We supply clinical and research laboratories that keep boxed samples deep frozen for years.
We want an upright, floor-standing laboratory freezer with a single cabinet, at 400 a year.

1. It holds any set temperature from -25 to -60 °C in rooms of 15 to 28 °C.
2. It has at least 450 litres of usable room and three shelves. Each shelf carries 25 kg, can be reset without tools in steps of 60 mm or less, and cannot slide out by accident.
3. It passes a doorway 1000 mm wide and 2050 mm high with everything fitted, and is at most 1100 mm deep.
4. It weighs at most 220 kg empty. Staff roll it to its place, where it must stand still and level.
5. It does not tip at a 10° tilt in any direction while it is rolled with the door shut, empty or with loaded shelves.
6. It runs on 230 V, 50 Hz through a detachable cord with an IEC C13 connector and draws at most 650 W. It is fused and switched, and every metal cover is earthed.
7. It warns of a wrong temperature, a failed sensor and a power cut.
8. The door opens at least 90°. Fully open, its free edge takes a 50 N push in the opening direction.
9. One hand closes and fastens the door with at most 100 N. The door can be opened again a minute later.
10. Fetching a box from one half of the chamber must not spill the cold air from the other half.
11. Staff scrape frost off by hand. No refrigerant line may be within reach of the scraper.
12. The door seal stays dry and does not freeze fast.
13. A customer's sensor cable up to 20 mm thick can be led into the chamber through a sealed opening.
14. Whatever catches dust from the cooling air can be taken out and washed without tools.

# The design

**What the brief asks of the cold side**

1. **Heat load.** Take a 28 °C room and a chamber at -60 °C, so 88 K. With 120 mm of polyurethane foam and a mean wall area of 5.3 m², the leak is 0.023 × 5.3 × 88 / 0.12 = 89 W, before seals and door openings. Walls of 80 mm would leak 0.023 × 4.9 × 88 / 0.08 = 124 W. All of that must be lifted from the coldest point of the circuit, so I take 120 mm.

2. **One compressor, two refrigerants.** A plain single-stage circuit fails. Propane, for example, condenses at about 13.7 bar at 40 °C and boils at about 0.3 bar at -65 °C, a ratio above 40. Two stacked circuits would work, but need a second compressor, start gear and charge. I choose an auto-cascade: one compressor pumps a blend, and the part that condenses first is used to condense the rest.

3. **The cascade.** A separator of 35 mm copper tube splits liquid from vapour. The liquid boils in the outer passage of a tube-in-tube exchanger, 6 mm inside 14 mm, about 5.5 m long. Its surface is π × 0.006 × 5.5 = 0.10 m². I estimate 300 W against 260 W needed, still to be tested.

4. **Where the cascade stands.** It must be insulated. As a flat pack in the base it would have to lie over the condensing unit, where the condenser leaves 4.5 mm. It therefore stands in the foam of the back wall, held by routed foam spacers. The price is that a leak there cannot be repaired, and only 47 mm of foam lies behind the exchanger.

5. **Cooling the chamber.** A finned coil with a fan would take room and stand in the scraper's way. Instead, about 20 m of 10 mm copper tube runs round the outside of a 0.6 mm stainless liner, on three sides.

**Cabinet and base**

6. **Machinery below.** On top, the 21 kg unit would have to be lifted over the chamber for service. Below, it slides out at the back, because the deck's rear flange is turned down. The chamber then runs from 525 to 1725 mm above the ground.

7. **Chamber size.** It is 610 mm wide, 1200 mm high and 678 mm deep behind the inner doors.

8. **Shell.** Coated 0.8 mm steel outside and stainless inside never touch at the mouth. A 2 mm PVC profile bridges them and carries the seal.

9. **Rolling and standing.** Two M16 feet take the front corners, 670 mm apart, because the freezer spends its life on them with the door being opened. That pushes the front castors inboard, to 370 mm apart. Further out, the right one's nuts would meet the foot of the unit's tray, and beyond that its wheel would hit the levelling foot. A channel under the deck carries this pair's load to the sides. Three castors of 150 kg carry 450 kg, against 220 + 75 = 295 kg.

**A door that seals at -60 °C and still opens**

10. **One outer door, two inner doors.** Two outer doors would add two 730 mm runs to 4.1 m of seal. One insulated door avoids this, and two light stainless doors behind it let staff open one half at a time.

11. **Seal.** A silicone profile with two hollow bulbs, 12 mm high, is squeezed to 9 mm, or 25%. The warm line from the condenser runs once round the mouth behind the outer bulb. Eighteen clips hold it against the PVC.

12. **Latch.** I estimate 400 N on the latch from the squeezed seal. With a plain bolt the user would have to push that hard. A lever with a hooked cam draws the door in by 12 mm over 40° of turn, 17 mm per radian, so the knob at 170 mm needs about 400 × 17 / 170 = 40 N. The hook ends in a 16° dwell, where the seal cannot turn it back. An eccentric sleeve under the roller sets the squeeze 1.5 mm either way.

13. **Hinges.** Three hinges turn on 8 mm pins, 10 mm outside the wall. Their leaves stop the door at 105°. A 50 N push at the handle, 0.88 m from the pins, is 44 Nm. Anchors that bear on 150 mm of foam take it: angles in the door, flat plates behind the cabinet's wall. If one hinge took it all, the foam would see 6 × 44,000 / (80 × 150²) = 0.15 MPa, and such foam crushes at about 0.2 MPa.

14. **Suction.** Air shrinks after the door shuts. At 1 kPa the area inside the seal, 0.71 × 1.3 m, is held with 920 N, about 455 N at the handle. A relief valve in the back wall lets air in.

**Shelves and controls**

15. **Shelves.** Stainless trays stand on clips in strips slotted every 50 mm. A 6 mm tooth on each clip stands in a notch, so a shelf must be lifted before it slides. If the stiffener carried 250 N alone, it would see 250 × 564 / 8 / 490 = 36 MPa.

16. **Controls.** The controller reads a Pt100 probe and switches compressor and fan through a relay. Its buzzer runs from a 7.2 V battery when the supply fails.

**Making 400 a year**

- Sheet parts: laser cut and folded, with no press tools; the vented covers are turret punched. One 35 × 5 mm punch makes every vent slot, with 5 mm webs or more.
- Outer steel: powder coated after any welding. Chamber sheet: stainless, passivated; the small shelf clips are tumbled.
- PVC and silicone profiles: extruded and mitred.
- Door liner: vacuum formed ABS, 2 mm, with 5° draft. Bezel: moulded ABS, 1° draft.
- Copper: bent tube and turned ends, brazed with laps of 8 mm where tubes join.
- Foam: poured in a fixture, into the cabinet through a 30 mm hole in its floor.
- Bought: condensing unit, controller, relay, switch, inlet, castors, feet, filter, catches, piano hinges, relief valve.

**Order of assembly**

1. Weld and coat the base; fit castors, feet and condensing unit.
2. Weld and coat the shell; tape in the anchors; lay the warm line in its clips.
3. Braze the cold circuit in a jig, bond its spacers, and fix it to the liner.
4. Put the liner in the shell, braze the warm line to the separator, bed the PVC frame, leak-test, close the back and foam.
5. Bolt the cabinet to the base; braze the two lines, evacuate and charge.
6. Fit front cover, filter, controls, shelves and inner doors.
7. Fit the seal, hang the foamed door, fit the latch, then close the side and rear covers.

**Check against the brief**

1. Temperature: to be tested. No pull-down result supports the exchanger estimate.
2. Room: met, 496 litres less about 30 for the shelves and their strips, with three shelves in 50 mm steps. Reset without tools: met, as the clips only hook into their slots. Sliding out: met, as the 6 mm teeth hold each shelf until it is lifted. Shelf load: to be tested, as the 1 mm deck bridges 18 mm between the stiffener's ends and the sides.
3. Size: met, 907 mm wide over hinges and latch knob, 1845 mm high, 970 mm deep over the relief valve.
4. Mass: estimated 186 kg, to be weighed. Standing still: to be tested; the rear castors have no brakes, so the two feet must hold it. Level: met only where the floor is level or falls towards the front, as the feet can raise the front but not lower it. The rear castors cannot be adjusted, so on any other slope it is missed. Two more levelling feet must carry the rear, so that all four castors come free; their place is to be worked out with the rear castors left as wide as now, or the tilt in 5 suffers.
5. Tilt: to be tested. Empty, the side tipping line passes 220 mm from the estimated centre of mass, less 36 mm of castor trail, at 825 mm height: 12.6°. Loaded, I estimate 11.2°. The narrow front castors cost this margin.
6. Supply: met, 560 W, fused and switched. Earthing: to be tested on every cover; the back panel and the door have no earth lead of their own. Both must get one, the door's flexible and led past a hinge, as the hinge bushes are plastic.
7. Warnings: to be tested; the controller, buzzer, lamp and battery provide them.
8. Opening: met, 105°. The 50 N push: to be tested. There is no separate stay, so the door must not be flung open; whether it needs a damped one, to spare the foam under the anchors, must be worked out before release. At 90° it needs 75 mm beside the cabinet.
9. Closing: about 40 N, to be tested. Reopening: to be tested; the relief valve is unheated and could ice up. This must be tried before release; if it ices, a heater must go round its sleeve before foaming, which the model does not have yet.
10. Cold air kept in: to be tested, and likely to be missed with the lower door open. Only the middle shelf parts the two halves, with 23 mm open on either side, so air from above can fall out. A fixed sheet, closed to the walls and reaching the inner doors, must part the halves instead; the middle shelf then moves up by two slots, as one would put it in front of the cable opening, and how evenly both halves cool is to be tested, as is the warning for the upper one, since the only probe stands in the lower.
11. Scraping: met; in the cabinet every refrigerant line is behind the liner or the PVC frame.
12. Dry seal: to be tested.
13. Cable opening: met for size, 25 mm. Sealing round a cable: missed; the bung is solid and closes only the empty port. A slit silicone bung, bored to the customer's cable, must be supplied as well; round a 20 mm cable it has only (25 − 20) / 2 = 2.5 mm of wall, so its seal there is to be tested.
14. Dust filter: met; it lifts out of the front cover when the door is open.

**To be done next**

The model that follows does not have these changes yet.

1. Draw what points 4 and 6 ask for; release waits for both.
2. Draw and try what point 10 asks for; release waits for this too.
3. Try the part in point 13 on a 20 mm cable before release, as a wider port would change the liner and the back panel; the supply of it may follow, up to the first delivery.
4. Work out whether the door needs the stay in point 8, and try the relief valve as point 9 asks; release waits for both.

design.py (build123d, millimetres) builds the pieces and their assembly, and ends with product, the parts list, where each made piece names the folder of its shop programs. Its other words: bodies: what moves as one, the first standing still; joins: how the copies of a body hold; joints: a tree, each at 0 in the pose drawn; after: joints that move first; holds_by: the pair that keeps a setting, or hand, or load; flexible: thin and springy; stops: copies that meet at the end of a range; cables: drawn only; order: each copy with the way it comes from, and how far; show: about six seconds of the product at work; comes_out: pulls right out; along: threaded on before the wire is fixed; in_place: wound, tied or threaded where it sits; carries: the load of its use; yearly: how many are made in a year; spec: the ratings, loads, sizes and flows of such a product. Part 1 of 3:

FILE: design.py
"""Upright laboratory deep freezer: -60 C, 496 litres, one compressor in an auto-cascade circuit."""
from math import asin, cos, degrees, radians

from build123d import *


# Cabinet and door. x runs from the middle, y from the door's face; their pieces count z from MID.
W, D, H = 850, 960, 1845
FLOOR = 405  # underside of cabinet and door
TALL, MID = H - FLOOR, (H + FLOOR) / 2
T, FLANGE, LAP = 0.8, 25, 20  # coated sheet, its flanges and its spot-welded laps
FRONT, BACK = 68, D - T  # the cabinet's mouth and the seat of its back panel
DOOR_T, DOOR_R = 60, 25
HINGE_Z = (-535, 0, 535)
HINGE_H, KNUCKLE_H, KNUCKLE_R, LEAF_T, LEAF_SEAT = 82, 42, 9.5, 10, 5
PIVOT_X, PIVOT_Y, DOOR_SWING = W / 2 + 10, (DOOR_T + FRONT) / 2, 105
DOOR_LEAF, CABINET_LEAF, LEAF_BACK = 39, 76, W / 2 - PIVOT_X  # from the pin to each tip and to the wall
NOTCH_DEPTH, SEAT_D, LEAF_HOLE = 2 * KNUCKLE_R + 1, 11, 7  # coarse holes in both leaves: the door is set 1 mm either way
DOOR_HOLE_Y, CABINET_HOLE_Y = 41, 105
PIN_D, PIN_L, PIN_BORE, PIN_FLOOR, DRIFT_D = 8, 70, 7.98, -34.8, 5  # the pin is pressed in on the bench, down to a step in its hole
BUSH_D, BUSH_FLANGE, END_PLAY = 10, 1, 0.2
HANDLE_T, HANDLE_REACH = 3, 22
PLATE, PLATE_PITCH = (25, 80, 6), 50  # tapped backing plates
ANCHOR, ANCHOR_LEG = (150, 80, 8), 32  # they spread the moments of hinges and latch into the foam
ANCHOR_START = FRONT + 2 - CABINET_HOLE_Y
WALL, LINER_T, LINER_R, LINER_Y = 120, 0.6, 15, 110
ROOM_X, ROOM_Z, ROOM_Y = W / 2 - WALL, TALL / 2 - WALL, D - WALL  # the chamber's walls
BREAKER_T, SEAT_Y, BREAKER_Y = 2, 71, 130  # gasket seat and inner end of the breaker
DOOR_LINER_T, PLUG_GAP, PLUG_DRAFT = 2, 7, 5
GASKET_AT, BULB_PITCH, BULB_W, BULB_H, BULB_WALL = 58, 24, 16, 12, 1.2  # in from the edge
GASKET_FOOT, DART_W, GROOVE_W, GROOVE_D = 1.5, 3, 7, 7  # the gasket's foot and dart, and the breaker's groove
LATCH_T, LATCH_ARM, ARM_W, HOOK_W = 8, 170, 24, 10  # cam latch on the left side
LATCH_DRAW, LATCH_DWELL, LATCH_SWEEP = 12, 16, 56  # the hook's pull, and the angles at which its dwell and its ramp end
ROLLER, RACE_D = (24, 12, 6), 15.8  # the strike is a ball bearing 6901
SLEEVE_D, SLEEVE_COLLAR, SLEEVE_L, SLEEVE_BORE, ECCENTRIC = 15, 5, 11.3, 6.4, 1.5  # turning its sleeve sets the gasket's squeeze
JOURNAL_D = ROLLER[1] + 0.01
LATCH_Z, STRIKE_R = ECCENTRIC - PLATE_PITCH / 2, CABINET_HOLE_Y - DOOR_HOLE_Y
SHOULDER_D, SHOULDER_L, NECK_L, WASHER_T = 10, 16, 2.8, 1.6  # ISO 7379 screws on ISO 7089 washers
WAVE, WAVE_GAP = (21, 10.5, 1), 2.6  # DIN 137 B for M10 and its working height; it is 4.2 high when free
SPACER = (20, SHOULDER_D + 0.3, SHOULDER_L - LATCH_T - WAVE_GAP)
LATCH_SWING = 90 - degrees(asin((ARM_W + SHOULDER_D) / 2 / PLATE_PITCH))

# Chamber fittings
S = 1  # stainless sheet
INNER_Y, INNER_H, INNER_EDGE, INNER_GAP, INNER_SWING = 150, 595, 12, 3, 95
INNER_Z = (-(ROOM_Z - 0.5) / 2, (ROOM_Z - 0.5) / 2)
PIANO_L, PIANO_W, PIANO_HOLES = 480, 20, (-210, 0, 210)
CATCH_PITCH, KNOB_X = 35, -250
STRIP_Y, STRIP_H, SLOT_PITCH, SLOT_H = (230, 770), 14, 50, 20
SHELF_Z, SHELF_W, SHELF_D, SHELF_EDGE = (-300, 0, 300), 564, 640, 25  # the slots that carry the shelves, which pass the open inner doors
SHELF_LIP, SHELF_NOTCH, CLIP_T, CLIP_TOP, CLIP_REACH, CLIP_TOOTH = 16, (9, 6), 2, -1, 25, 6
PORT_X, PORT_Z, PORT_D, PORT_BORE = -240, (55, 385), 30, 25
PROBE_X, PROBE_Y, CONDUIT_D, PROBE_D = -288, 320, 12, 6

# Base. Its pieces count z from the ground.
SKIRT, COVER_TOP, SEAM = 75, 398, 383  # lower edge of the covers; top of the front cover and of the side covers
COVER_R, COVER_END = 40, 100
SLOT_L, SLOT_W = 35, 5
GRILLE_AT, GRILLE_PITCH, GRILLE_COUNT = (154, 230), (46.3, 10.2), (9, 24)
FILTER, FILTER_Y, FILTER_PLAY = (424, 6, 304), 9.5, 1  # behind the grille; it lifts out when the door is open
BAND_Z, BAND_PITCH, BAND_COUNT = (122, 194, 266, 338), (47.5, 12), (16, 3)
REAR_AT, REAR_COUNT = (60, 240), (12, 22)
WINDOW_X, WINDOW_Z, WINDOW_W, WINDOW_H, RECESS = -247, 231, 220, 226, 20
BEZEL, BEZEL_Z, BEZEL_RIM, BEZEL_T, FASCIA_T = (144, 118, 22), 36, 13, 4, 2  # z from the window's middle
DISPLAY_Z, SWITCH_AT, LAMP_AT = 24, (-52, -57), (52, -57)
DISPLAY_CUT, SWITCH_CUT, INLET_CUT = (92, 45), (22.2, 30.2), (27.5, 32)  # IEC 61554 96 x 48; rocker; IEC 60320 C14
FRAME_T, FRAME_X, CENTRE = 2.5, W / 2 - 1.5, (FRONT + BACK) / 2
DECK_Z, DECK_EDGE, POST_LEG, RAIL_W, RAIL_H = 108, 35, 60, 40, 28
DECK_TOP, CAP_Z, CAP_TAB = DECK_Z + FRAME_T, 93, 62
DRIP_Y, DRIP_SEAL = FRONT + 8, (10, 10)  # the top cap's upstand and its sponge strip keep melt water out of the base
COVER_SCREW_Z, POST_HOLES, TAB_HOLE, TAB_W = (155, 368), (14, 46), 30, 46
PAD, PAD_AT, PAD_Y = (150, 120, 3), (29, -8), 145  # a doubler from each foot and rear castor out to the deck's flanges
CASTOR_X, CASTOR_Y, CASTOR_PITCH, CASTOR_PLATE = 310, (PAD_Y, 2 * CENTRE - PAD_Y), (60, 80), (85, 100, 3)
FRONT_CASTOR_X = 185  # the front pair swivels beside the feet, and its nuts pass under the unit's raised tray
BEAM, BEAM_Y = (50, 22), 225  # a channel under the deck carries that pair's load out to the sides
FOOT_X, FOOT_Y, FOOT_D = 335, 160, 80  # two levelling feet hold the freezer still
FOOT_H, FOOT_STUD, FOOT_THREAD, FOOT_NUT = 26, 100, (16, 2), 13  # they are wound up by 10 to roll it
FOOT_TURNS = 360 * (DECK_Z - FOOT_NUT - FOOT_H) / FOOT_THREAD[1]
CASTOR_TRAIL, WHEEL_D = 36, 80
UNIT_X, UNIT_Y, UNIT_PITCH, FAN_AT = 85, 298, (320, 380), (0, -120, 155)
RELAY_AT, RELAY_PITCH, BLOCK_AT, BLOCK_PITCH = (-220, 420), 47.6, (-230, 300), 40
BOND_AT, EARTH_AT, INLET_AT, SADDLE_X, SADDLE_Y = (-330, 570), (-330, 700), (-310, 250), -375, (760, 360)
BATTERY, BATTERY_Z = (87, 29, 15), 68  # six 2/3 AA cells behind the control panel
NUT_HOLE_4, NUT_HOLE_16 = 6, 19  # centre the DIN 929 weld nuts
RIVET_D, RIVET_HOLE, BULB_D, CLEAR_4, CLEAR_6, CLEAR_8 = 3.2, 3.3, 4.6, 4.5, 6.6, 9  # blind rivets; holes for M4, M6 and M8

# Cold circuit. The cascade stands in the foam of the back wall; z from MID.
TUBE, LIQUID, CAPILLARY = (10, 0.8, 20), (6, 0.8, 20), (2, 0.7, 10)  # diameter, wall, bend radius; each capillary meters 1.2 g/s at 16 bar
SHELL, CORE, LAGGING = (14, 1, 30), (6, 0.8, 30), (28, 9, 20)  # the exchanger's outer and inner tube; the suction line's sleeve
VESSEL, VESSEL_L, OFFSET, CAP_L = (35, 1.5), 150, 8, 12  # the phase separator
GAP, SOCKET, SHELL_SOCKET = 0.2, 8, 14.25  # brazing gap and lap
HEADER_D, HEADER_L, HEADER_END, BRANCH_AT, BRANCH_DEPTH, JET_AT = 24, 50, 8, 18, 6, 30  # the exchanger's end tees, from their closed ends
JET_Y, JET_BORE = 5, 13  # the first capillary runs along the cold header's annulus, beside the vapour line
PLUG_D, PLUG_COLLAR, NIPPLE_COLLAR, NIPPLE_BORE = TUBE[0] - 2 * TUBE[1] - GAP, 6, 3, 6.5
RUNS, RUN_PITCH, RUN_FRONT = 11, 110, 210
TOP_RUN = (RUNS - 1) * RUN_PITCH / 2
PACK_X, PACK_Y, PASSES, PASS_L, PASS_PITCH = -130, 905, 10, 490, 90  # 5.5 m of tube-in-tube, 0.1 m2
COMB_X, COMB_T, COMB_END, COMB_PLAY = (-70, 270), 30, 25, 0.4  # two pairs of foam spacers hold every pass between liner and back panel
COLD_X, COLD_Z = PACK_X - 62, 450  # the closed end of the cold header
WARM_Z = COLD_Z - (PASSES - 1) * PASS_PITCH - 97  # and of the warm one
VESSEL_X, VESSEL_Z = PACK_X + OFFSET, WARM_Z - 22 - VESSEL_L
TAIL_X, INLET_X, INLET_TURN = COLD_X - 25, -20, 40  # mouths of the vapour line and of the evaporator
HAIRPIN_X, HAIRPIN_W, HAIRPIN_Z = -275, 30, 50  # gives the final capillary its length
LOOP_IN = 42  # in from the edge: the frame loop lies behind the outer bulb
CLIP_FOOT, CLIP_RISE, CLIP_LIP = 10, FLANGE - 1, LOOP_IN + LIQUID[0] / 2 + 0.3  # in from the edge: the clips that hold it to the shell's flange
CLIP_SEAT, LOOP_CLIP_W, CLIP_FREE = SEAT_Y + BREAKER_T + LIQUID[0], 25, 1.5  # bent so many degrees further, they press it on the breaker
SIDE_CLIPS, CROSS_CLIPS = (240, 6), (270, 3)  # pitch and count
FEED_X, LOOP_END, STUB_Z, GROMMET, GROMMET_LIP = VESSEL_X + OFFSET, PACK_Y - 60, 330 - MID, 2, 1.5
LIQUID_X, OUTLET_X, LIQUID_Z, SUCTION_X, SUCTION_Z, UNIT_END = FEED_X - 50, UNIT_X - 162, 80, UNIT_X + 162, 140, 220


def evaporator_path():
    """In at the top, to and fro across left side, back and right side of the liner, and up to the cold header."""
    x, y = ROOM_X + LINER_T + TUBE[0] / 2, ROOM_Y + LINER_T + TUBE[0] / 2
    path = [(INLET_X, PACK_Y, TOP_RUN), (INLET_TURN, PACK_Y, TOP_RUN), (INLET_TURN, y, TOP_RUN)]
    for run in range(RUNS - 1):
        side, z = x * (-1) ** (run + 1), TOP_RUN - run * RUN_PITCH
        path += [(side, y, z), (side, RUN_FRONT, z), (side, RUN_FRONT, z - RUN_PITCH), (side, y, z - RUN_PITCH)]
    x = COLD_X + BRANCH_AT
    return path + [(x, y, -TOP_RUN), *in_pack((x, -TOP_RUN), (x, COLD_Z - HEADER_D / 2 + BRANCH_DEPTH))]


def exchanger_path(cold_x, warm_z):
    """From the cold end down: the return gas falls all the way and takes its oil along; the vapour rises against it."""
    path = [(cold_x, COLD_Z)]
    for k in range(PASSES):
        x, z = PACK_X + PASS_L * (k % 2 == 0), COLD_Z - k * PASS_PITCH
        path += [(x, z), (x, z - PASS_PITCH)]
    return in_pack(*path[:-1], (PACK_X, warm_z))


def loop_path():
    """The warm mixture from the condenser runs once round the mouth, which keeps the gasket dry, and on into the separator."""
    x, y, z = W / 2 - LOOP_IN, SEAT_Y + BREAKER_T + LIQUID[0] / 2, TALL / 2 - LOOP_IN
    return [(LIQUID_X, LOOP_END, -z), (LIQUID_X, y, -z), (-x, y, -z), (-x, y, z), (x, y, z), (x, y, -z), (FEED_X, y, -z),
            *in_pack((FEED_X, -z), (FEED_X, VESSEL_Z + 0.6 * VESSEL_L))]


def in_pack(*corners):
    return [(x, PACK_Y, z) for x, z in corners]


def in_base(z, *corners):
    return [(x, y, DECK_TOP + z - MID) for x, y in corners]


def splice(run, side=0):
    return side * NIPPLE_COLLAR / 2, EVAPORATOR[2][1], TOP_RUN - run * RUN_PITCH


EVAPORATOR, FRAME_LOOP = evaporator_path(), loop_path()
EVAPORATOR_TOP, EVAPORATOR_MIDDLE, EVAPORATOR_BOTTOM = [*EVAPORATOR[:11], splice(2, 1)], [splice(2, -1), *EVAPORATOR[11:23], splice(5, -1)], [splice(8, -1), *EVAPORATOR[35:]]
EXCHANGER = exchanger_path(COLD_X + HEADER_L - SOCKET, WARM_Z + HEADER_L - SOCKET)
VAPOUR_LINE = exchanger_path(TAIL_X, VESSEL_Z + VESSEL_L - CAP_L)
SUCTION_PIPE = in_pack((PACK_X + HEADER_D / 2 - BRANCH_DEPTH, WARM_Z + BRANCH_AT), (SUCTION_X, WARM_Z + BRANCH_AT), (SUCTION_X, STUB_Z))
RISER = [*in_pack((LIQUID_X, STUB_Z), (LIQUID_X, FRAME_LOOP[0][2])), FRAME_LOOP[0]]
JET_BEND = COLD_X - CAPILLARY[2]  # the capillary's last bend begins at the header's end face, and is its depth stop
FIRST_CAPILLARY = [*in_pack((PACK_X, VESSEL_Z + 2 * SOCKET), (PACK_X, VESSEL_Z - 28)),
                   *[(x, PACK_Y + JET_Y, z) for x, z in ((JET_BEND, VESSEL_Z - 28), (JET_BEND, COLD_Z), (COLD_X + JET_AT, COLD_Z))]]
FINAL_CAPILLARY = in_pack((TAIL_X + 2 * SOCKET, COLD_Z), (HAIRPIN_X, COLD_Z), (HAIRPIN_X, HAIRPIN_Z), (HAIRPIN_X - HAIRPIN_W, HAIRPIN_Z),
                          (HAIRPIN_X - HAIRPIN_W, TOP_RUN), (INLET_X + 2 * SOCKET, TOP_RUN))
UNIT_MOUTH, JOG_Y = UNIT_Y + UNIT_END - SOCKET, PACK_Y - 100
LIQUID_LINE = [*in_base(LIQUID_Z, (OUTLET_X, UNIT_MOUTH), (OUTLET_X, JOG_Y), (LIQUID_X, JOG_Y), (LIQUID_X, PACK_Y)), (LIQUID_X, PACK_Y, STUB_Z - 1)]
SUCTION_LINE = [*in_base(SUCTION_Z, (SUCTION_X, UNIT_MOUTH), (SUCTION_X, PACK_Y)), (SUCTION_X, PACK_Y, STUB_Z - 1)]
LAGGED = [*in_base(SUCTION_Z, (UNIT_X + 112, UNIT_Y + 37), (SUCTION_X, UNIT_Y + 37), (SUCTION_X, PACK_Y)), (SUCTION_X, PACK_Y, -TALL / 2 - GROMMET)]

# Places. A screw's head looks the way that is named.
UP, DOWN, RIGHT, LEFT, FORE, AFT = Rot(0, 0, 0), Rot(180, 0, 0), Rot(0, 90, 0), Rot(0, -90, 0), Rot(90, 0, 0), Rot(-90, 0, 0)
LOW, HIGH = (Align.CENTER, Align.CENTER, Align.MIN), (Align.CENTER, Align.CENTER, Align.MAX)
BOTH, CUT = (-1, 1), Mode.SUBTRACT
CAB = Pos(0, 0, MID)
UNIT = Pos(UNIT_X, UNIT_Y, DECK_TOP)
PANEL = Pos(WINDOW_X, RECESS - T, WINDOW_Z) * FORE
DISPLAY, SWITCH, LAMP = PANEL * Pos(0, DISPLAY_Z, FASCIA_T), PANEL * Pos(*SWITCH_AT), PANEL * Pos(*LAMP_AT)
RELAY, BLOCK = Pos(*RELAY_AT, DECK_TOP), Pos(*BLOCK_AT, DECK_TOP)
INLET = Pos(INLET_AT[0], D, INLET_AT[1]) * Rot(0, 0, 180) * FORE
LATCH = Pos(-W / 2, CABINET_HOLE_Y, MID + LATCH_Z) * LEFT * Rot(0, 0, -90)  # x toward the door, y up
CASTORS = [Pos(s * x, y, DECK_Z) for x, y in zip((FRONT_CASTOR_X, CASTOR_X), CASTOR_Y) for s in BOTH]
TRAIL = Rot(0, 0, -90)
FEET = [Pos(s * FOOT_X, FOOT_Y, 0) for s in BOTH]
PADS = [place * way for place, way in zip([Pos(s * CASTOR_X, y, DECK_Z) for y in CASTOR_Y for s in BOTH], [Rot(0, 180, 0), UP, Rot(0, 0, 180), DOWN])]
STUBS = [(Pos(x, PACK_Y, -TALL / 2), size[0]) for x, size in ((LIQUID_X, LIQUID), (SUCTION_X, TUBE))]  # where the two tubes leave the floor
HEADERS = [Pos(COLD_X, PACK_Y, COLD_Z) * RIGHT, Pos(PACK_X, PACK_Y, WARM_Z)]
PLUGS = [Pos(x - PLUG_COLLAR, PACK_Y, z) * RIGHT for x, z in ((TAIL_X, COLD_Z), (INLET_X, TOP_RUN))]
LOOP_JOINT = Pos(FRAME_LOOP[0]) * AFT
CASTOR_HOLES = GridLocations(*CASTOR_PITCH, 2, 2).locations
UNIT_HOLES = [UNIT * place for place in GridLocations(*UNIT_PITCH, 2, 2)]
DECK_SCREWS = [place * Pos(s * pitch / 2, 0, 3) for place, pitch in ((RELAY, RELAY_PITCH), (BLOCK, BLOCK_PITCH)) for s in BOTH]
POSTS = [Pos(x, y, 0) * Rot(0, 0, 90 * k) for k, (x, y) in enumerate(((-FRAME_X, FRONT), (FRAME_X, FRONT), (FRAME_X, BACK), (-FRAME_X, BACK)))]
SIDE_Y = (FRONT + POST_HOLES[1] + BACK - POST_HOLES[0]) / 2  # middle of a side cover
SIDE_COVERS = [Pos(s * FRAME_X, SIDE_Y, 0) * Rot(0, 0, 90 * s) for s in BOTH]
SIDE_SCREWS = [Pos(s * (SIDE_Y - FRONT - POST_HOLES[1]), -T, z) * FORE for s in BOTH for z in COVER_SCREW_Z]
REAR_SCREWS = [Pos(s * (FRAME_X - POST_HOLES[1]), D, z) * AFT for s in BOTH for z in COVER_SCREW_Z]
COVER_SCREWS = [cover * screw for cover in SIDE_COVERS for screw in SIDE_SCREWS] + REAR_SCREWS
# Every earth tag sits on the bare flange of a weld stud, which is masked for coating. Two are welded to the deck: the last takes the supply's earth alone.
STUDS = [seat * Pos(0, 0, 1) for seat in (PANEL * Pos(0, SWITCH_AT[1], -T) * DOWN, Pos(WINDOW_X, FRONT / 2, CAP_Z + T),
                                          *[cover * Pos(0, 0, sum(BAND_Z) / 4) * AFT for cover in SIDE_COVERS], Pos(PROBE_X, PROBE_Y + 60, FLOOR) * DOWN,
                                          INLET * Pos(0, -60, -T) * DOWN, Pos(*BOND_AT, DECK_TOP), Pos(*EARTH_AT, DECK_TOP))]
TAB_Z = (CAP_Z + CAP_TAB, COVER_TOP - CAP_TAB)
FRONT_SCREWS = [Pos(s * (FRAME_X - TAB_HOLE), FRONT + FRAME_T, z) * AFT for z in TAB_Z for s in BOTH]
PANEL_SCREWS = GridLocations(WINDOW_W - 28, WINDOW_H - 28, 2, 2).locations
BACK_RIVETS = [Pos(x, D, z) * AFT for x, z in [*((s * (W / 2 - 14), z) for s in BOTH for z in (-660, -220, 220, 660)), (0, TALL / 2 - 14), (0, 14 - TALL / 2)]]
PORTS = [Pos(PORT_X, ROOM_Y - 2, z) * AFT for z in PORT_Z]
PIANO_RIVETS = [Pos(ROOM_X - 1, INNER_Y - 15, z + dz) * LEFT for z in INNER_Z for dz in PIANO_HOLES]
CATCHES = [Pos(-ROOM_X, INNER_Y + 2 * S, z) * RIGHT for z in INNER_Z]
CATCH_RIVETS = [catch * Pos(s * CATCH_PITCH / 2, 7.4, 3) for catch in CATCHES for s in BOTH]
STRIPS = [Pos(s * ROOM_X, y, 0) * Rot(0, 0, 90 + 90 * s) for s in BOTH for y in STRIP_Y]  # x into the chamber
# A backing plate or anchor lies under its sheet, with z out of it.
HINGE_PLATES = [Pos(W / 2 - T, CABINET_HOLE_Y, z) * RIGHT * Rot(0, 0, 90) for z in HINGE_Z]
LATCH_PLATE = Pos(T - W / 2, CABINET_HOLE_Y, ECCENTRIC) * LEFT * Rot(0, 0, 90)
BOLT_X, BOLT_Y = FRAME_X - FRAME_T - RAIL_W / 2 - 2, 350
FLOOR_PLATES = [Pos(s * BOLT_X, CENTRE + k * BOLT_Y, T - TALL / 2) * DOWN for s in BOTH for k in BOTH]
LEAF_PLATES = [Pos(W / 2 - T, DOOR_HOLE_Y, z) * RIGHT * Rot(0, 0, 90) for z in HINGE_Z]

HANDLE_PLATES = [Pos(T - W / 2, DOOR_HOLE_Y, z) * LEFT * Rot(0, 0, 90) for z in HINGE_Z]
STRIKE = Pos(-W / 2 - HANDLE_T, DOOR_HOLE_Y, -PLATE_PITCH / 2) * LEFT  # its screw goes through the handle into the middle plate


def over(plates, height=0):
    """The places of the screws that go into these backing plates."""
    return [plate * Pos(0, s * PLATE_PITCH / 2, height) for plate in plates for s in BOTH]


def frame_of(y):
    """Right, left, top and bottom length of a mitred frame."""
    return [Pos(x, y, z) * Rot(0, angle, 0) for x, z, angle in ((W / 2, 0, 0), (-W / 2, 0, 180), (0, TALL / 2, -90), (0, -TALL / 2, 90))]


LOOP_CLIPS = [side * Pos(0, 0, pitch * (k - (count - 1) / 2)) for side, (pitch, count) in zip(frame_of(0), [SIDE_CLIPS] * 2 + [CROSS_CLIPS] * 2) for k in range(count)]


def holes(places, d, reach=8):
    with Locations(*places):
        Cylinder(d / 2, 2 * reach, mode=CUT)


def bent(plane, corners, t, length, inner=None):
    """Sheet of thickness t to the left of a line of square corners, centred on the plane. inner: inside radii, if not t."""
    p = [Vector(c) for c in corners]
    with BuildPart() as sheet:
        with BuildSketch(plane):
            with BuildLine():
                here = p[0]
                for r, a, b, c in zip(inner or [t] * len(p), p, p[1:], p[2:]):
                    way, onward = (b - a).normalized(), (c - b).normalized()
                    r += t * (way.cross(onward).Z > 0)
                    here = TangentArc(Line(here, b - way * r) @ 1, b + onward * r, tangent=way) @ 1
                Line(here, p[-1])
                offset(amount=t, side=Side.LEFT)
            make_face()
        extrude(amount=length / 2, both=True)
    return sheet.part


def channel(plane, w, h, t, length):
    return bent(plane, [(-w / 2, h), (-w / 2, 0), (w / 2, 0), (w / 2, h)], t, length)


def hat(plane, w, h, foot, t, length):
    """A top-hat section that stands on x = 0."""
    return bent(plane, [(0, w / 2 + foot), (0, w / 2 - t), (h - t, w / 2 - t), (h - t, t - w / 2), (0, t - w / 2), (0, -w / 2 - foot)], t, length)


def tray(w, d, h, t, end_h=None, end_w=None):
    """A pan with four flanges turned up and relieved corners."""
    with BuildPart() as pan:
        add(channel(Plane.XZ, w, h, t, d - 4 * t))
        add(channel(Plane.YZ, d, end_h or h, t, end_w or w - 4 * t))
    return pan.part


def nose(w, front, back, r):
    """A plan with two round front corners."""
    with BuildSketch() as plan:
        with Locations((0, (front + back) / 2)):
            Rectangle(w, back - front)
        fillet(plan.vertices().group_by(Axis.Y)[0], r)
    return plan.sketch


def mitred(section, length):
    with BuildPart() as bar:
        extrude(section, amount=length / 2, both=True)
        with BuildSketch(Plane.XZ):
            Polygon((0, -length / 2), (0, length / 2), (-length / 2, 0), align=None)
        extrude(amount=length, both=True, mode=Mode.INTERSECT)
    return bar.part


def pipe(corners, size, solid=False, square=False):
    d, wall, radius = size
    with BuildPart() as tube:
        with BuildLine() as path:
            FilletPolyline(*corners, radius=radius) if len(corners) > 2 else Line(*corners)
        with BuildSketch(Plane(corners[0], z_dir=Vector(corners[1]) - Vector(corners[0]))):
            Rectangle(d, d) if square else Circle(d / 2)
            if not solid:
                Circle(d / 2 - wall, mode=CUT)
        sweep(path=path.line)
    return tube.part


def ring(d, bore, length):
    with BuildPart() as sleeve:
        Cylinder(d / 2, length, align=LOW)
        Hole(bore / 2)
    return sleeve.part


# Base frame
def make_deck():
    """Its rear flange is turned down, so that the condensing unit slides out at the back."""
    w, front, back = 2 * (FRAME_X - FRAME_T), FRONT + FRAME_T, BACK - FRAME_T
    with BuildPart() as deck:
        with Locations((0, CENTRE, DECK_Z)):
            add(channel(Plane.XZ, w, DECK_EDGE, FRAME_T, back - front - 4 * FRAME_T))
        add(bent(Plane.YZ, [(front, DECK_Z + DECK_EDGE), (front, DECK_Z), (back - FRAME_T, DECK_Z), (back - FRAME_T, SKIRT + 3)], FRAME_T, w - 4 * FRAME_T))
        holes([castor * hole for castor in CASTORS for hole in CASTOR_HOLES] + UNIT_HOLES, CLEAR_8)
        holes([foot * Pos(0, 0, DECK_Z) for foot in FEET], NUT_HOLE_16)
        holes(DECK_SCREWS, CLEAR_4)
    return deck.part


def make_castor_pad():
    with BuildPart() as pad:
        with Locations(PAD_AT):
            Box(*PAD)
        fillet(pad.edges().filter_by(Axis.Z), 6)
        holes(CASTOR_HOLES, CLEAR_8)
        holes([(FOOT_X - CASTOR_X, FOOT_Y - PAD_Y)], NUT_HOLE_16)
    return pad.part


def make_castor_beam():
    return channel(Plane.YZ, *BEAM, FRAME_T, 2 * FRAME_X - 6 * FRAME_T)


def make_post():
    with BuildPart() as post:
        add(bent(Plane.XY.offset((DECK_Z + COVER_TOP) / 2), [(0, POST_LEG), (0, 0), (POST_LEG, 0)], FRAME_T, COVER_TOP - DECK_Z))
        for spots, d in (([(u, z) for u in POST_HOLES for z in COVER_SCREW_Z], NUT_HOLE_4), ([(TAB_HOLE, z) for z in TAB_Z], CLEAR_4)):
            holes([place for u, z in spots for place in (Pos(u, 0, z) * FORE, Pos(0, u, z) * LEFT)], d)
    return post.part


def make_rail():
    with BuildPart() as rail:
        add(bent(Plane.XZ, [(0, -RAIL_H), (0, 0), (-RAIL_W, 0)], FRAME_T, BACK - FRONT - 4 * FRAME_T))
        holes(over([Pos(BOLT_X + FRAME_T - FRAME_X, k * BOLT_Y) for k in BOTH]), CLEAR_6)
    return rail.part


def make_bulkhead():
    """Leads the air from the grille into the condenser."""
    x, y, low, high = WINDOW_X + WINDOW_W / 2 + 37, FRONT + FRAME_T, DECK_Z + 6, COVER_TOP - 2
    with BuildPart() as bulkhead:
        add(bent(Plane.XY.offset((low + high) / 2), [(FRAME_X - POST_LEG - 2, y), (x, y), (x, 4)], T, high - low))
        with Locations((x, 0, high)):
            Box(20, 200, 30, mode=CUT)  # passes the upper cap
        with Locations((UNIT_X, y, (DECK_Z + DECK_EDGE + high - 15) / 2)):
            Box(260, 10, high - 15 - DECK_Z - DECK_EDGE, mode=CUT)
    return bulkhead.part


# Covers and controls
def vents(y, centres, pitch, count):
    with BuildPart() as slot:
        with BuildSketch():
            SlotOverall(SLOT_L, SLOT_W)
        extrude(amount=2 * T, both=True)
    with Locations(*[Pos(x, y, z) * FORE for x, z in centres]), GridLocations(*pitch, *count):
        add(slot.part, clean=False, mode=CUT)


def make_front_cover():
    x = FRAME_X + T
    with BuildPart() as cover:
        add(bent(Plane.XY.offset((SKIRT + COVER_TOP) / 2), [(-x, COVER_END), (-x, 0), (x, 0), (x, COVER_END)], T, COVER_TOP - SKIRT, [COVER_R - T] * 2))
        with Locations((WINDOW_X, 0, WINDOW_Z)):
            Box(WINDOW_W, 10, WINDOW_H, mode=CUT)
        vents(0, [GRILLE_AT], GRILLE_PITCH, GRILLE_COUNT)
    return cover.part


def cap_with_tabs():
    """Closes the front cover; its two tabs are screwed to the posts."""
    with BuildPart() as cap:
        extrude(nose(2 * FRAME_X, 3 * T, FRONT - 2 * T, COVER_R - T), amount=T)
        add(bent(Plane.YZ, [(T, 14), (T, 0), (10, 0)], T, 2 * (FRAME_X - COVER_R)))
        with GridLocations(2 * (FRAME_X - TAB_HOLE), 0, 2, 1):
            add(bent(Plane.YZ, [(FRONT - 10, 0), (FRONT, 0), (FRONT, CAP_TAB + 12)], T, TAB_W))
        holes([Pos(s * (FRAME_X - TAB_HOLE), FRONT, CAP_TAB) * FORE for s in BOTH], NUT_HOLE_4)
    return cap.part


def make_cover_cap():
    with BuildPart() as cap:
        add(cap_with_tabs())
        add(bent(Plane.YZ, [(FRONT - 10, 0), (FRONT, 0), (FRONT, DECK_Z - CAP_Z)], T, 2 * (FRAME_X - TAB_HOLE)))  # a lip that keeps fingers out
    return cap.part


DRIP_L = 2 * (FRAME_X - POST_LEG) - 4


def make_top_cap():
    with BuildPart() as cap:
        add(cap_with_tabs(), rotation=(0, 180, 0))
        add(bent(Plane.YZ, [(FRONT - 10, -T), (DRIP_Y + T, -T), (DRIP_Y + T, FLOOR - COVER_TOP - 1.5)], T, DRIP_L))
        with Locations((GRILLE_AT[0], FILTER_Y, 0)):
            Box(FILTER[0] + 2 * FILTER_PLAY, FILTER[1] + FILTER_PLAY, 10, mode=CUT)
    return cap.part


def make_filter_guide():  # a Z on the back of the front cover
    y = FILTER_Y + (FILTER[1] + FILTER_PLAY) / 2
    return bent(Plane.XY, [(-10, y), (0, y), (0, T), (14, T)], T, COVER_TOP - CAP_Z - 36)


def make_side_cover():
    with BuildPart() as cover:
        add(bent(Plane.YZ, [(-T, SEAM), (-T, SKIRT), (10, SKIRT)], T, 2 * (SIDE_Y - COVER_END) - 1))
        holes(SIDE_SCREWS, CLEAR_4)
        vents(0, [(0, z) for z in BAND_Z], BAND_PITCH, BAND_COUNT)
    return cover.part


def make_rear_grille():
    with BuildPart() as grille:
        add(bent(Plane.YZ, [(D - 11, SKIRT), (D, SKIRT), (D, FLOOR - 1)], T, 2 * (FRAME_X - 12)))
        holes(REAR_SCREWS, CLEAR_4)
        with Locations(INLET):
            Box(*INLET_CUT, 10, mode=CUT)
        vents(D, [REAR_AT], GRILLE_PITCH, REAR_COUNT)
    return grille.part


def make_panel_well():
    with BuildPart() as well:
        with Locations((0, 0, -2 * T)):
            add(tray(WINDOW_W + 2 * T, WINDOW_H + 2 * T, RECESS, T))
        Box(WINDOW_W - 50, WINDOW_H - 50, 10, mode=CUT)
        holes(PANEL_SCREWS, NUT_HOLE_4)
    return well.part


def make_control_panel():
    with BuildPart() as panel:
        with BuildSketch():
            RectangleRounded(WINDOW_W - 3, WINDOW_H - 3, 2)
            for at, size in (((0, DISPLAY_Z), DISPLAY_CUT), (SWITCH_AT, SWITCH_CUT)):
                with Locations(at):
                    Rectangle(*size, mode=CUT)
        extrude(amount=-T)
        holes(PANEL_SCREWS, CLEAR_4)
        holes([LAMP_AT], 12.4)
    return panel.part


FIELD = (BEZEL[0] - 2 * BEZEL_RIM, BEZEL[1] - 2 * BEZEL_RIM, BEZEL[2] - BEZEL_RIM)


def make_bezel():
    with BuildPart() as bezel:
        with BuildSketch():
            RectangleRounded(*BEZEL)
            RectangleRounded(*FIELD, mode=CUT)
        extrude(amount=BEZEL_T, taper=1)
        fillet(bezel.edges().group_by(Axis.Z)[-1], 2.5)
    return bezel.part


def make_fascia():
    with BuildPart() as fascia:
        with BuildSketch():
            RectangleRounded(FIELD[0] - 0.6, FIELD[1] - 0.6, FIELD[2])
            with Locations((0, DISPLAY_Z - BEZEL_Z)):
                Rectangle(*DISPLAY_CUT, mode=CUT)
        extrude(amount=FASCIA_T)
    return fascia.part


# Cabinet
def side_wall(s, plates, clear):
    x, low, flanges = s * W / 2, COVER_TOP + 1 - MID, s * (W / 2 - FLANGE)
    with BuildPart() as side:
        add(bent(Plane.XY.offset((low + TALL / 2) / 2), [(flanges, FRONT), (x, FRONT), (x, BACK), (flanges, BACK)][::s], T, TALL / 2 - low))
        with BuildSketch(Plane.YZ.offset(x)):  # the skirt laps over the base frame
            Polygon((COVER_END + 1, SEAM + 1 - MID), (BACK - 3, SEAM + 1 - MID), (BACK - 3, low), (COVER_END + 1, low), align=None)
        extrude(amount=-s * T)
        holes(over(plates), clear)
        holes(BACK_RIVETS, RIVET_HOLE)
    return side.part


def make_right_side():
    return side_wall(1, HINGE_PLATES, CLEAR_6)


def make_left_side():
    return side_wall(-1, [LATCH_PLATE], CLEAR_8)


def end_pan(place):
    with BuildPart() as pan:
        with Locations(place):
            add(tray(W - 2 * T, BACK - FRONT, LAP, T, FLANGE, W - 2 * FLANGE - 1))
        holes(BACK_RIVETS, RIVET_HOLE)
    return pan.part


def make_roof():
    return end_pan(Pos(0, CENTRE, TALL / 2) * DOWN)


def make_floor():
    with BuildPart() as floor:
        add(end_pan(Pos(0, CENTRE, -TALL / 2)))
        holes(over(FLOOR_PLATES), CLEAR_6)
        for place, d in STUBS:
            holes([place], d + 2 * GROMMET)
        holes([(PROBE_X, PROBE_Y, -TALL / 2)], CONDUIT_D + 0.4)
        holes([(0, CENTRE, -TALL / 2)], 30)  # the foam goes in here
    return floor.part


def make_back_panel():
    low, high = -TALL / 2, TALL / 2 - 2
    with BuildPart() as back:
        with Locations((0, BACK + T / 2, (low + high) / 2)):
            Box(W - 4, T, high - low)
        holes(BACK_RIVETS, RIVET_HOLE + 0.8)
        holes([port * Pos(0, 0, WALL) for port in PORTS], PORT_D + 0.4)
    return back.part


def tapped(size, d, start=None):
    """A bar under z = 0, with a thread on either side of the origin."""
    with BuildPart() as plate:
        with Locations((start + size[0] / 2 if start else 0, 0)):
            Box(*size, align=HIGH)
        holes(over([Pos()]), d)
    return plate.part


def make_backing_plate():  # M6
    return tapped(PLATE, 6)


def make_hinge_anchor():  # M6
    return tapped(ANCHOR, 6, ANCHOR_START)


def make_latch_anchor():  # M8
    return tapped(ANCHOR, 8, ANCHOR_START)


def make_door_anchor():  # an angle whose long leg reaches into the door, M6
    reach, high, t = ANCHOR
    with BuildPart() as anchor:
        add(tapped((ANCHOR_LEG, high, t), 6))
        with Locations(((t - ANCHOR_LEG) / 2, 0)):
            Box(t, high, reach, align=HIGH)
    return anchor.part


def liner_plan():
    with BuildSketch() as plan:
        with Locations((0, (LINER_Y + ROOM_Y + LINER_T) / 2)):
            Rectangle(2 * (ROOM_X + LINER_T), ROOM_Y + LINER_T - LINER_Y)
        fillet(plan.vertices().group_by(Axis.Y)[-1], LINER_R)
    return plan.sketch


def make_liner():
    x, y = ROOM_X + LINER_T, ROOM_Y + LINER_T
    with BuildPart() as liner:
        add(bent(Plane.XY, [(x, LINER_Y), (x, y), (-x, y), (-x, LINER_Y)], LINER_T, 2 * ROOM_Z, [LINER_R - LINER_T] * 2))
        holes(PORTS, PORT_D + 0.4)
        holes(PIANO_RIVETS + CATCH_RIVETS, RIVET_HOLE, 5)
    return liner.part


def make_liner_roof():
    with BuildPart() as roof:
        extrude(liner_plan(), amount=LINER_T)
    return roof.part


def make_liner_floor():
    with BuildPart() as floor:
        extrude(liner_plan(), amount=-LINER_T)
        holes([(PROBE_X, PROBE_Y)], CONDUIT_D + 0.4)
    return floor.part


def breaker_section():
    """Laps the shell's flange, carries the gasket and takes the liner's edge. x = 0 is the cabinet's outside."""
    t, step, mouth = BREAKER_T, -FLANGE - 0.5, LINER_T - WALL
    with BuildSketch() as section:
        Polygon((-10, FRONT - t), (-10, FRONT), (step, FRONT), (step, SEAT_Y + t), (mouth + t, SEAT_Y + t), (mouth + t, BREAKER_Y),
                (mouth, BREAKER_Y), (mouth, SEAT_Y), (step - t, SEAT_Y), (step - t, FRONT - t), align=None)
        with Locations((-GASKET_AT, SEAT_Y + (GROOVE_D + t) / 2)):
            Rectangle(GROOVE_W + 2 * t, GROOVE_D + t)
            Rectangle(GROOVE_W, GROOVE_D - t, mode=CUT)
        with Locations((-GASKET_AT, SEAT_Y)):
            Rectangle(DART_W, 3 * t, mode=CUT)
    return section.sketch


def make_side_breaker():
    return mitred(breaker_section(), TALL)


def make_cross_breaker():
    return mitred(breaker_section(), W)


def gasket_section():
    """Two hollow bulbs on a foot with a dart, drawn free: the shut door squeezes them by a quarter."""
    with BuildSketch() as section:
        with Locations((-GASKET_AT, -BULB_H / 2)), GridLocations(BULB_PITCH, 0, 2, 1):
            RectangleRounded(BULB_W, BULB_H, 5)
            RectangleRounded(BULB_W - 2 * BULB_WALL, BULB_H - 2 * BULB_WALL, 5 - BULB_WALL, mode=CUT)
        with Locations((-GASKET_AT, 0)):
            Rectangle(BULB_PITCH + BULB_W, GASKET_FOOT, align=(Align.CENTER, Align.MAX))
            Rectangle(DART_W, BREAKER_T, align=(Align.CENTER, Align.MIN))
        with Locations((-GASKET_AT, BREAKER_T)):
            Trapezoid(DART_W + 1.5, 3.5, 65, align=(Align.CENTER, Align.MIN))
    return section.sketch


def make_side_gasket():
    return mitred(gasket_section(), TALL)


def make_cross_gasket():
    return mitred(gasket_section(), W)


def room_for(part, places):
    with Locations(*places):
        add(part, mode=CUT)
    with Locations(*over(places)):
        Cylinder(5, 14, align=HIGH, mode=CUT)  # taped over behind each thread

def make_cabinet_foam():  # rigid polyurethane, poured between shell and liner
    front, rear = SEAT_Y + BREAKER_T, BACK - 2 * T
    with BuildPart() as foam:
        with BuildSketch(Plane.XZ.offset(-front)):
            RectangleRounded(W - 4 * T, TALL - 2 * T, T)
            Rectangle(W - 2 * T, TALL - 2 * LAP)
        extrude(amount=front - rear)
        with Locations((0, rear + T, 0)):
            Box(W - 2 * FLANGE, 2 * T, TALL - 2 * FLANGE)
        extrude(liner_plan(), amount=ROOM_Z + LINER_T, both=True, mode=CUT)
        Box(2 * (ROOM_X + LINER_T + BREAKER_T), 2 * BREAKER_Y, 2 * (ROOM_Z + LINER_T + BREAKER_T), mode=CUT)
        with BuildSketch(Plane.XZ):  # the breaker's groove
            for s, mode in ((1, Mode.ADD), (-1, CUT)):
                Rectangle(*[size - 2 * GASKET_AT + s * (GROOVE_W + 2 * BREAKER_T) for size in (W, TALL)], mode=mode)
        extrude(amount=-front - GROOVE_D, mode=CUT)
        room_for(make_hinge_anchor(), [*HINGE_PLATES, LATCH_PLATE])
        room_for(make_backing_plate(), FLOOR_PLATES)
        holes(PORTS, PORT_D, 2 * WALL)
        holes([(PROBE_X, PROBE_Y, -ROOM_Z)], CONDUIT_D, 2 * WALL)
        holes(BACK_RIVETS + PIANO_RIVETS + CATCH_RIVETS, BULB_D + 0.4, 11)
        for path, (d, *rest) in ((EVAPORATOR, TUBE), (FRAME_LOOP, LIQUID)):
            add(pipe(path, (d + 0.4, *rest), solid=True, square=True), mode=CUT)  # under their aluminium tape
        for path, size in ((EXCHANGER, SHELL), (VAPOUR_LINE, CORE), (SUCTION_PIPE, TUBE), (RISER, LIQUID), (FIRST_CAPILLARY, CAPILLARY), (FINAL_CAPILLARY, CAPILLARY)):
            add(pipe(path, size, solid=True), mode=CUT)
        holes([(VESSEL_X, PACK_Y, VESSEL_Z + VESSEL_L / 2)], VESSEL[0], VESSEL_L / 2 + CAP_L - SOCKET)
        holes([place * Pos(0, 0, HEADER_L / 2) for place in HEADERS], HEADER_D, HEADER_L / 2)
        holes([place * Pos(0, 0, SOCKET) for place in PLUGS] + [LOOP_JOINT], TUBE[0] + 1)
        for place, d in STUBS:
            holes([place], d + 2 * (GROMMET + GROMMET_LIP), T + GROMMET)
        with Locations(*[(x, (COMB_Y[0] + BACK) / 2, COMB_Z) for x in COMB_X]):
            Box(COMB_T, BACK - COMB_Y[0], COMB_L, mode=CUT)
        with Locations(*LOOP_CLIPS), Locations((-(CLIP_RISE + CLIP_LIP) / 2, CLIP_SEAT + T, 0)):  # taped over
            Box(CLIP_LIP - CLIP_RISE + 2 * T, CLIP_SEAT + T - front, LOOP_CLIP_W, align=(Align.CENTER, Align.MAX, Align.CENTER), mode=CUT)
    return foam.part


def make_port_sleeve():
    return ring(PORT_D, PORT_BORE, WALL + 4)


def make_probe_conduit():
    return ring(CONDUIT_D, PROBE_D + 0.2, WALL + 8)


# Cold circuit
def make_evaporator_top():
    return pipe(EVAPORATOR_TOP, TUBE)


def make_evaporator_middle():
    return pipe(EVAPORATOR_MIDDLE, TUBE)


def make_evaporator_bottom():
    return pipe(EVAPORATOR_BOTTOM, TUBE)


def make_nipple():
    """Both tubes stop on its collar, which leaves each its lap and a seam that shows."""
    with BuildPart() as nipple:
        Cylinder(PLUG_D / 2, 2 * SOCKET + NIPPLE_COLLAR, align=LOW)
        with Locations((0, 0, SOCKET)):
            Cylinder(TUBE[0] / 2, NIPPLE_COLLAR, align=LOW)
        Hole(NIPPLE_BORE / 2)
    return nipple.part


def make_vapour_line():
    return pipe(VAPOUR_LINE, CORE)


def make_frame_loop():
    return pipe(FRAME_LOOP, LIQUID)


def make_loop_clip():
    """Its foot lies on the back of the shell's flange, its arm behind the tube, and its lip keeps the tube in line. x = 0 is the cabinet's outside."""
    foot, lip = FRONT + T, CLIP_SEAT - LIQUID[0] + 1
    return bent(Plane.XY, [(-CLIP_LIP, lip), (-CLIP_LIP, CLIP_SEAT), (-CLIP_RISE, CLIP_SEAT), (-CLIP_RISE, foot), (-CLIP_FOOT, foot)], T, LOOP_CLIP_W)


def make_suction_pipe():
    return pipe(SUCTION_PIPE, TUBE)


def make_suction_line():
    return pipe(SUCTION_LINE, TUBE)


def make_liquid_line():
    return pipe(LIQUID_LINE, LIQUID)


def make_riser():
    return pipe(RISER, LIQUID)


def make_first_capillary():
    return pipe(FIRST_CAPILLARY, CAPILLARY)


def make_final_capillary():
    return pipe(FINAL_CAPILLARY, CAPILLARY)


def make_capillary_plug():
    """It goes over the vapour line or into the evaporator, up to a stop either way."""
    with BuildPart() as plug:
        add(spigot(TUBE[0], PLUG_COLLAR + SOCKET, TUBE))
        Hole((CAPILLARY[0] + GAP) / 2)
        with Locations((0, 0, PLUG_COLLAR)):
            Cylinder((CORE[0] + GAP) / 2, SOCKET, align=LOW, mode=CUT)
    return plug.part


def make_exchanger_tube():
    return pipe(EXCHANGER, SHELL)


PASS_Z = [COLD_Z - k * PASS_PITCH for k in range(PASSES)]
COMB_Y = (ROOM_Y + LINER_T, PACK_Y - SHELL[0] / 2, BACK)  # liner, the spacers' joint, back panel
COMB_L, COMB_Z = PASS_Z[0] - PASS_Z[-1] + 2 * COMB_END, (PASS_Z[0] + PASS_Z[-1]) / 2


def comb(front, back, heights, d):
    """A strip of board with a round-ended notch in its front edge for a tube at each height."""
    with BuildPart() as strip:
        with BuildSketch(Plane.YZ):
            with Locations(((front + back) / 2, COMB_Z)):
                Rectangle(back - front, COMB_L)
            with Locations(*[(front, z) for z in heights]):
                SlotCenterToCenter(d, d + COMB_PLAY, mode=CUT)
        extrude(amount=COMB_T / 2, both=True)
    return strip.part


def make_inner_spacer():
    """It stands on the liner, astride the evaporator's runs; the exchanger lies on its back."""
    return comb(*COMB_Y[:2], [TOP_RUN - run * RUN_PITCH for run in range(RUNS)], TUBE[0])


def make_outer_spacer():
    """It shuts each pass in against the inner spacer, and reaches the back panel."""
    return comb(*COMB_Y[1:], PASS_Z, SHELL[0])


def make_separator_tube():
    return ring(VESSEL[0], VESSEL[0] - 2 * VESSEL[1], VESSEL_L)


def spigot(d, length, tube):
    """A round end piece, standing on z = 0, whose top goes into a tube."""
    with BuildPart() as end:
        Cylinder(d / 2, length - SOCKET, align=LOW)
        Cylinder((tube[0] - 2 * tube[1] - GAP) / 2, length, align=LOW)
    return end.part


BRANCH, JET = Pos(HEADER_D / 2, 0, BRANCH_AT) * RIGHT, Pos(0, JET_Y, 0) * DOWN


def make_warm_header():
    """A tee: the outer tube ends in its socket, the inner one passes through, and the branch stops in the drill's point."""
    branch = TUBE[0] + GAP
    with BuildPart() as header:
        add(ring(HEADER_D, CORE[0] + GAP, HEADER_L))
        for d, floor in ((SHELL[0] - 2 * SHELL[1], HEADER_END), (SHELL_SOCKET, HEADER_L - SOCKET)):
            with Locations((0, 0, floor)):
                Cylinder(d / 2, HEADER_L, align=LOW, mode=CUT)
        holes([BRANCH], branch, BRANCH_DEPTH)
        with Locations(BRANCH * Pos(0, 0, -BRANCH_DEPTH)):
            Cone(0, branch / 2, 0.3 * branch, align=HIGH, mode=CUT)
    return header.part


def make_cold_header():
    with BuildPart() as header:
        add(make_warm_header())
        with Locations((0, 0, HEADER_END)):
            Cylinder(JET_BORE / 2, HEADER_L, align=LOW, mode=CUT)
        holes([JET], CAPILLARY[0] + GAP, HEADER_END)
    return header.part


def make_separator_top():
    with BuildPart() as top:
        add(spigot(VESSEL[0], CAP_L, VESSEL))
        holes([(-OFFSET, 0)], CORE[0] + GAP, CAP_L)
    return top.part


def make_separator_bottom():
    with BuildPart() as bottom:
        add(spigot(VESSEL[0], CAP_L, VESSEL))
        holes([(OFFSET, 0)], LIQUID[0] + GAP, CAP_L)
        holes([(-OFFSET, 0)], CAPILLARY[0] + GAP, CAP_L)
    return bottom.part


# Chamber fittings
def make_shelf_strip():
    with BuildPart() as strip:
        add(hat(Plane.XY, 24, STRIP_H, 12, S, 2 * ROOM_Z - 200))
        with BuildSketch(Plane.YZ):
            with GridLocations(0, SLOT_PITCH, 1, 19):
                Rectangle(CLIP_T + 0.4, SLOT_H)
        extrude(amount=STRIP_H, mode=CUT)
    return strip.part


def make_shelf_clip():
    """Hangs in a slot: the origin is the middle of the slot, on the strip's face. Its tooth stands in a notch of the shelf."""
    sill, throat, heel, top = -SLOT_H / 2, -S - 0.3, CLIP_REACH - CLIP_TOOTH, CLIP_TOP + CLIP_TOOTH
    with BuildPart() as clip:
        with BuildSketch(Plane.XZ):
            Polygon((-6.5, CLIP_TOP), (-6.5, sill - 8), (throat, sill - 8), (throat, sill), (0, sill), (0, sill - 22),
                    (5, sill - 22), (CLIP_REACH, CLIP_TOP - 6), (CLIP_REACH, top), (heel, top), (heel, CLIP_TOP), align=None)
        extrude(amount=CLIP_T / 2, both=True)
    return clip.part


def make_shelf():
    with BuildPart() as shelf:
        x, y = SHELF_W / 2, SHELF_D / 2
        add(bent(Plane.XZ, [(x - SHELF_LIP, 0), (x, 0), (x, SHELF_EDGE), (-x, SHELF_EDGE), (-x, 0), (SHELF_LIP - x, 0)], S, SHELF_D - 4 * S))
        add(bent(Plane.YZ, [(y, 0), (y, SHELF_EDGE), (-y, SHELF_EDGE), (-y, 0)], S, SHELF_W - 4 * S))
        with GridLocations(SHELF_W - 2 * SHELF_LIP, STRIP_Y[1] - STRIP_Y[0], 2, 2):  # it must be lifted before it slides
            Box(2 * SHELF_NOTCH[0], SHELF_NOTCH[1], 4 * S, mode=CUT)
    return shelf.part


def make_shelf_stiffener():
    return hat(Plane.XY, 40, 16, 14, S, SHELF_W - 2 * SHELF_LIP - 6)


def make_probe_guard():
    with BuildPart() as guard:
        add(hat(Plane.XY, 60, 32, 14, S, 80))
        with BuildSketch(Plane.YZ):
            with GridLocations(0, 14, 1, 5):
                SlotOverall(SLOT_L, SLOT_W)
        extrude(amount=32, mode=CUT)
    return guard.part


def make_inner_door():
    x = ROOM_X - INNER_GAP
    with BuildPart() as door:
        with Locations(AFT):
            add(tray(2 * x, INNER_H, INNER_EDGE, S))
        with Locations((-x, 0, 0)):
            Box(4 * S, 2 * INNER_EDGE, 60, mode=CUT)  # room for the catch
        holes([Pos(KNOB_X, 0, 0) * FORE], CLEAR_6)
    return door.part


def make_strike_plate():
    with BuildPart() as strike:
        Box(40, 24, S, align=LOW)
        fillet(strike.edges().filter_by(Axis.Z), 2)
    return strike.part


# Door
HANDLE_HOLES = [*over(HANDLE_PLATES[::2], T + HANDLE_T), STRIKE]


def make_door_skin():
    x, y = W / 2, DOOR_T
    with BuildPart() as skin:
        add(bent(Plane.XY, [(FLANGE - x, y), (-x, y), (-x, 0), (x, 0), (x, y), (x - FLANGE, y)], T, TALL, [T, DOOR_R - T, DOOR_R - T, T]))
        holes(over(LEAF_PLATES) + HANDLE_HOLES, CLEAR_6)
    return skin.part


def make_door_cap():
    with BuildPart() as cap:
        extrude(nose(W - 2 * T, 3 * T, DOOR_T - 2 * T, DOOR_R - T), amount=T)
        add(bent(Plane.YZ, [(T, LAP), (T, 0), (DOOR_T, 0), (DOOR_T, FLANGE)], T, W - 2 * FLANGE - 1))
    return cap.part


def plug(skin):
    """The part of the door that enters the mouth, less a skin."""
    with BuildPart() as body:
        with BuildSketch(Plane.XZ.offset(-DOOR_T)):
            RectangleRounded(2 * (ROOM_X - PLUG_GAP - skin), 2 * (ROOM_Z - PLUG_GAP - skin), 30 - skin)
        extrude(amount=WALL - DOOR_T - skin, dir=(0, 1, 0), taper=PLUG_DRAFT)
        fillet(body.edges().group_by(Axis.Y)[-1], 10 - skin)
    return body.part


def make_door_liner():
    with BuildPart() as liner:
        with Locations((0, DOOR_T + DOOR_LINER_T / 2, 0)):
            Box(W - 16, DOOR_LINER_T, TALL - 16)
        add(plug(0))
        add(plug(DOOR_LINER_T), mode=CUT)
    return liner.part


def make_door_foam():  # rigid polyurethane, poured
    with BuildPart() as foam:
        extrude(nose(W - 2 * T, T, DOOR_T - 2 * T, DOOR_R - T), amount=TALL / 2 - LAP, both=True)
        extrude(nose(W - 2 * T, 3 * T, DOOR_T - 2 * T, DOOR_R - T), amount=TALL / 2 - T, both=True)
        with Locations((0, DOOR_T - T, 0)):
            Box(W - 2 * FLANGE, 2 * T, TALL - 2 * FLANGE)
        add(plug(DOOR_LINER_T))
        room_for(make_door_anchor(), LEAF_PLATES)
        room_for(make_backing_plate(), HANDLE_PLATES)
    return foam.part


def make_handle():
    x = -W / 2
    with BuildPart() as handle:
        add(bent(Plane.XY, [(x - HANDLE_REACH, 14), (x - HANDLE_REACH, 0), (x, 0), (x, DOOR_T - 2)], HANDLE_T, TALL, [6, 6]))
        holes(HANDLE_HOLES, CLEAR_6, HANDLE_T + 1)
    return handle.part


def leaf_section(tip):
    """A wedge from the knuckle, which is the origin, to the tip; its back lies on the wall."""
    way = abs(tip) / tip
    with BuildSketch() as section:
        Circle(KNUCKLE_R)
        with Locations((LEAF_BACK + LEAF_T - 3, tip - 3 * way)):
            Circle(3)
        make_hull()
        with Locations((LEAF_BACK + 3.5, (tip + 5 * way) / 2)):
            Rectangle(7, abs(tip) - 5)
    return section.sketch
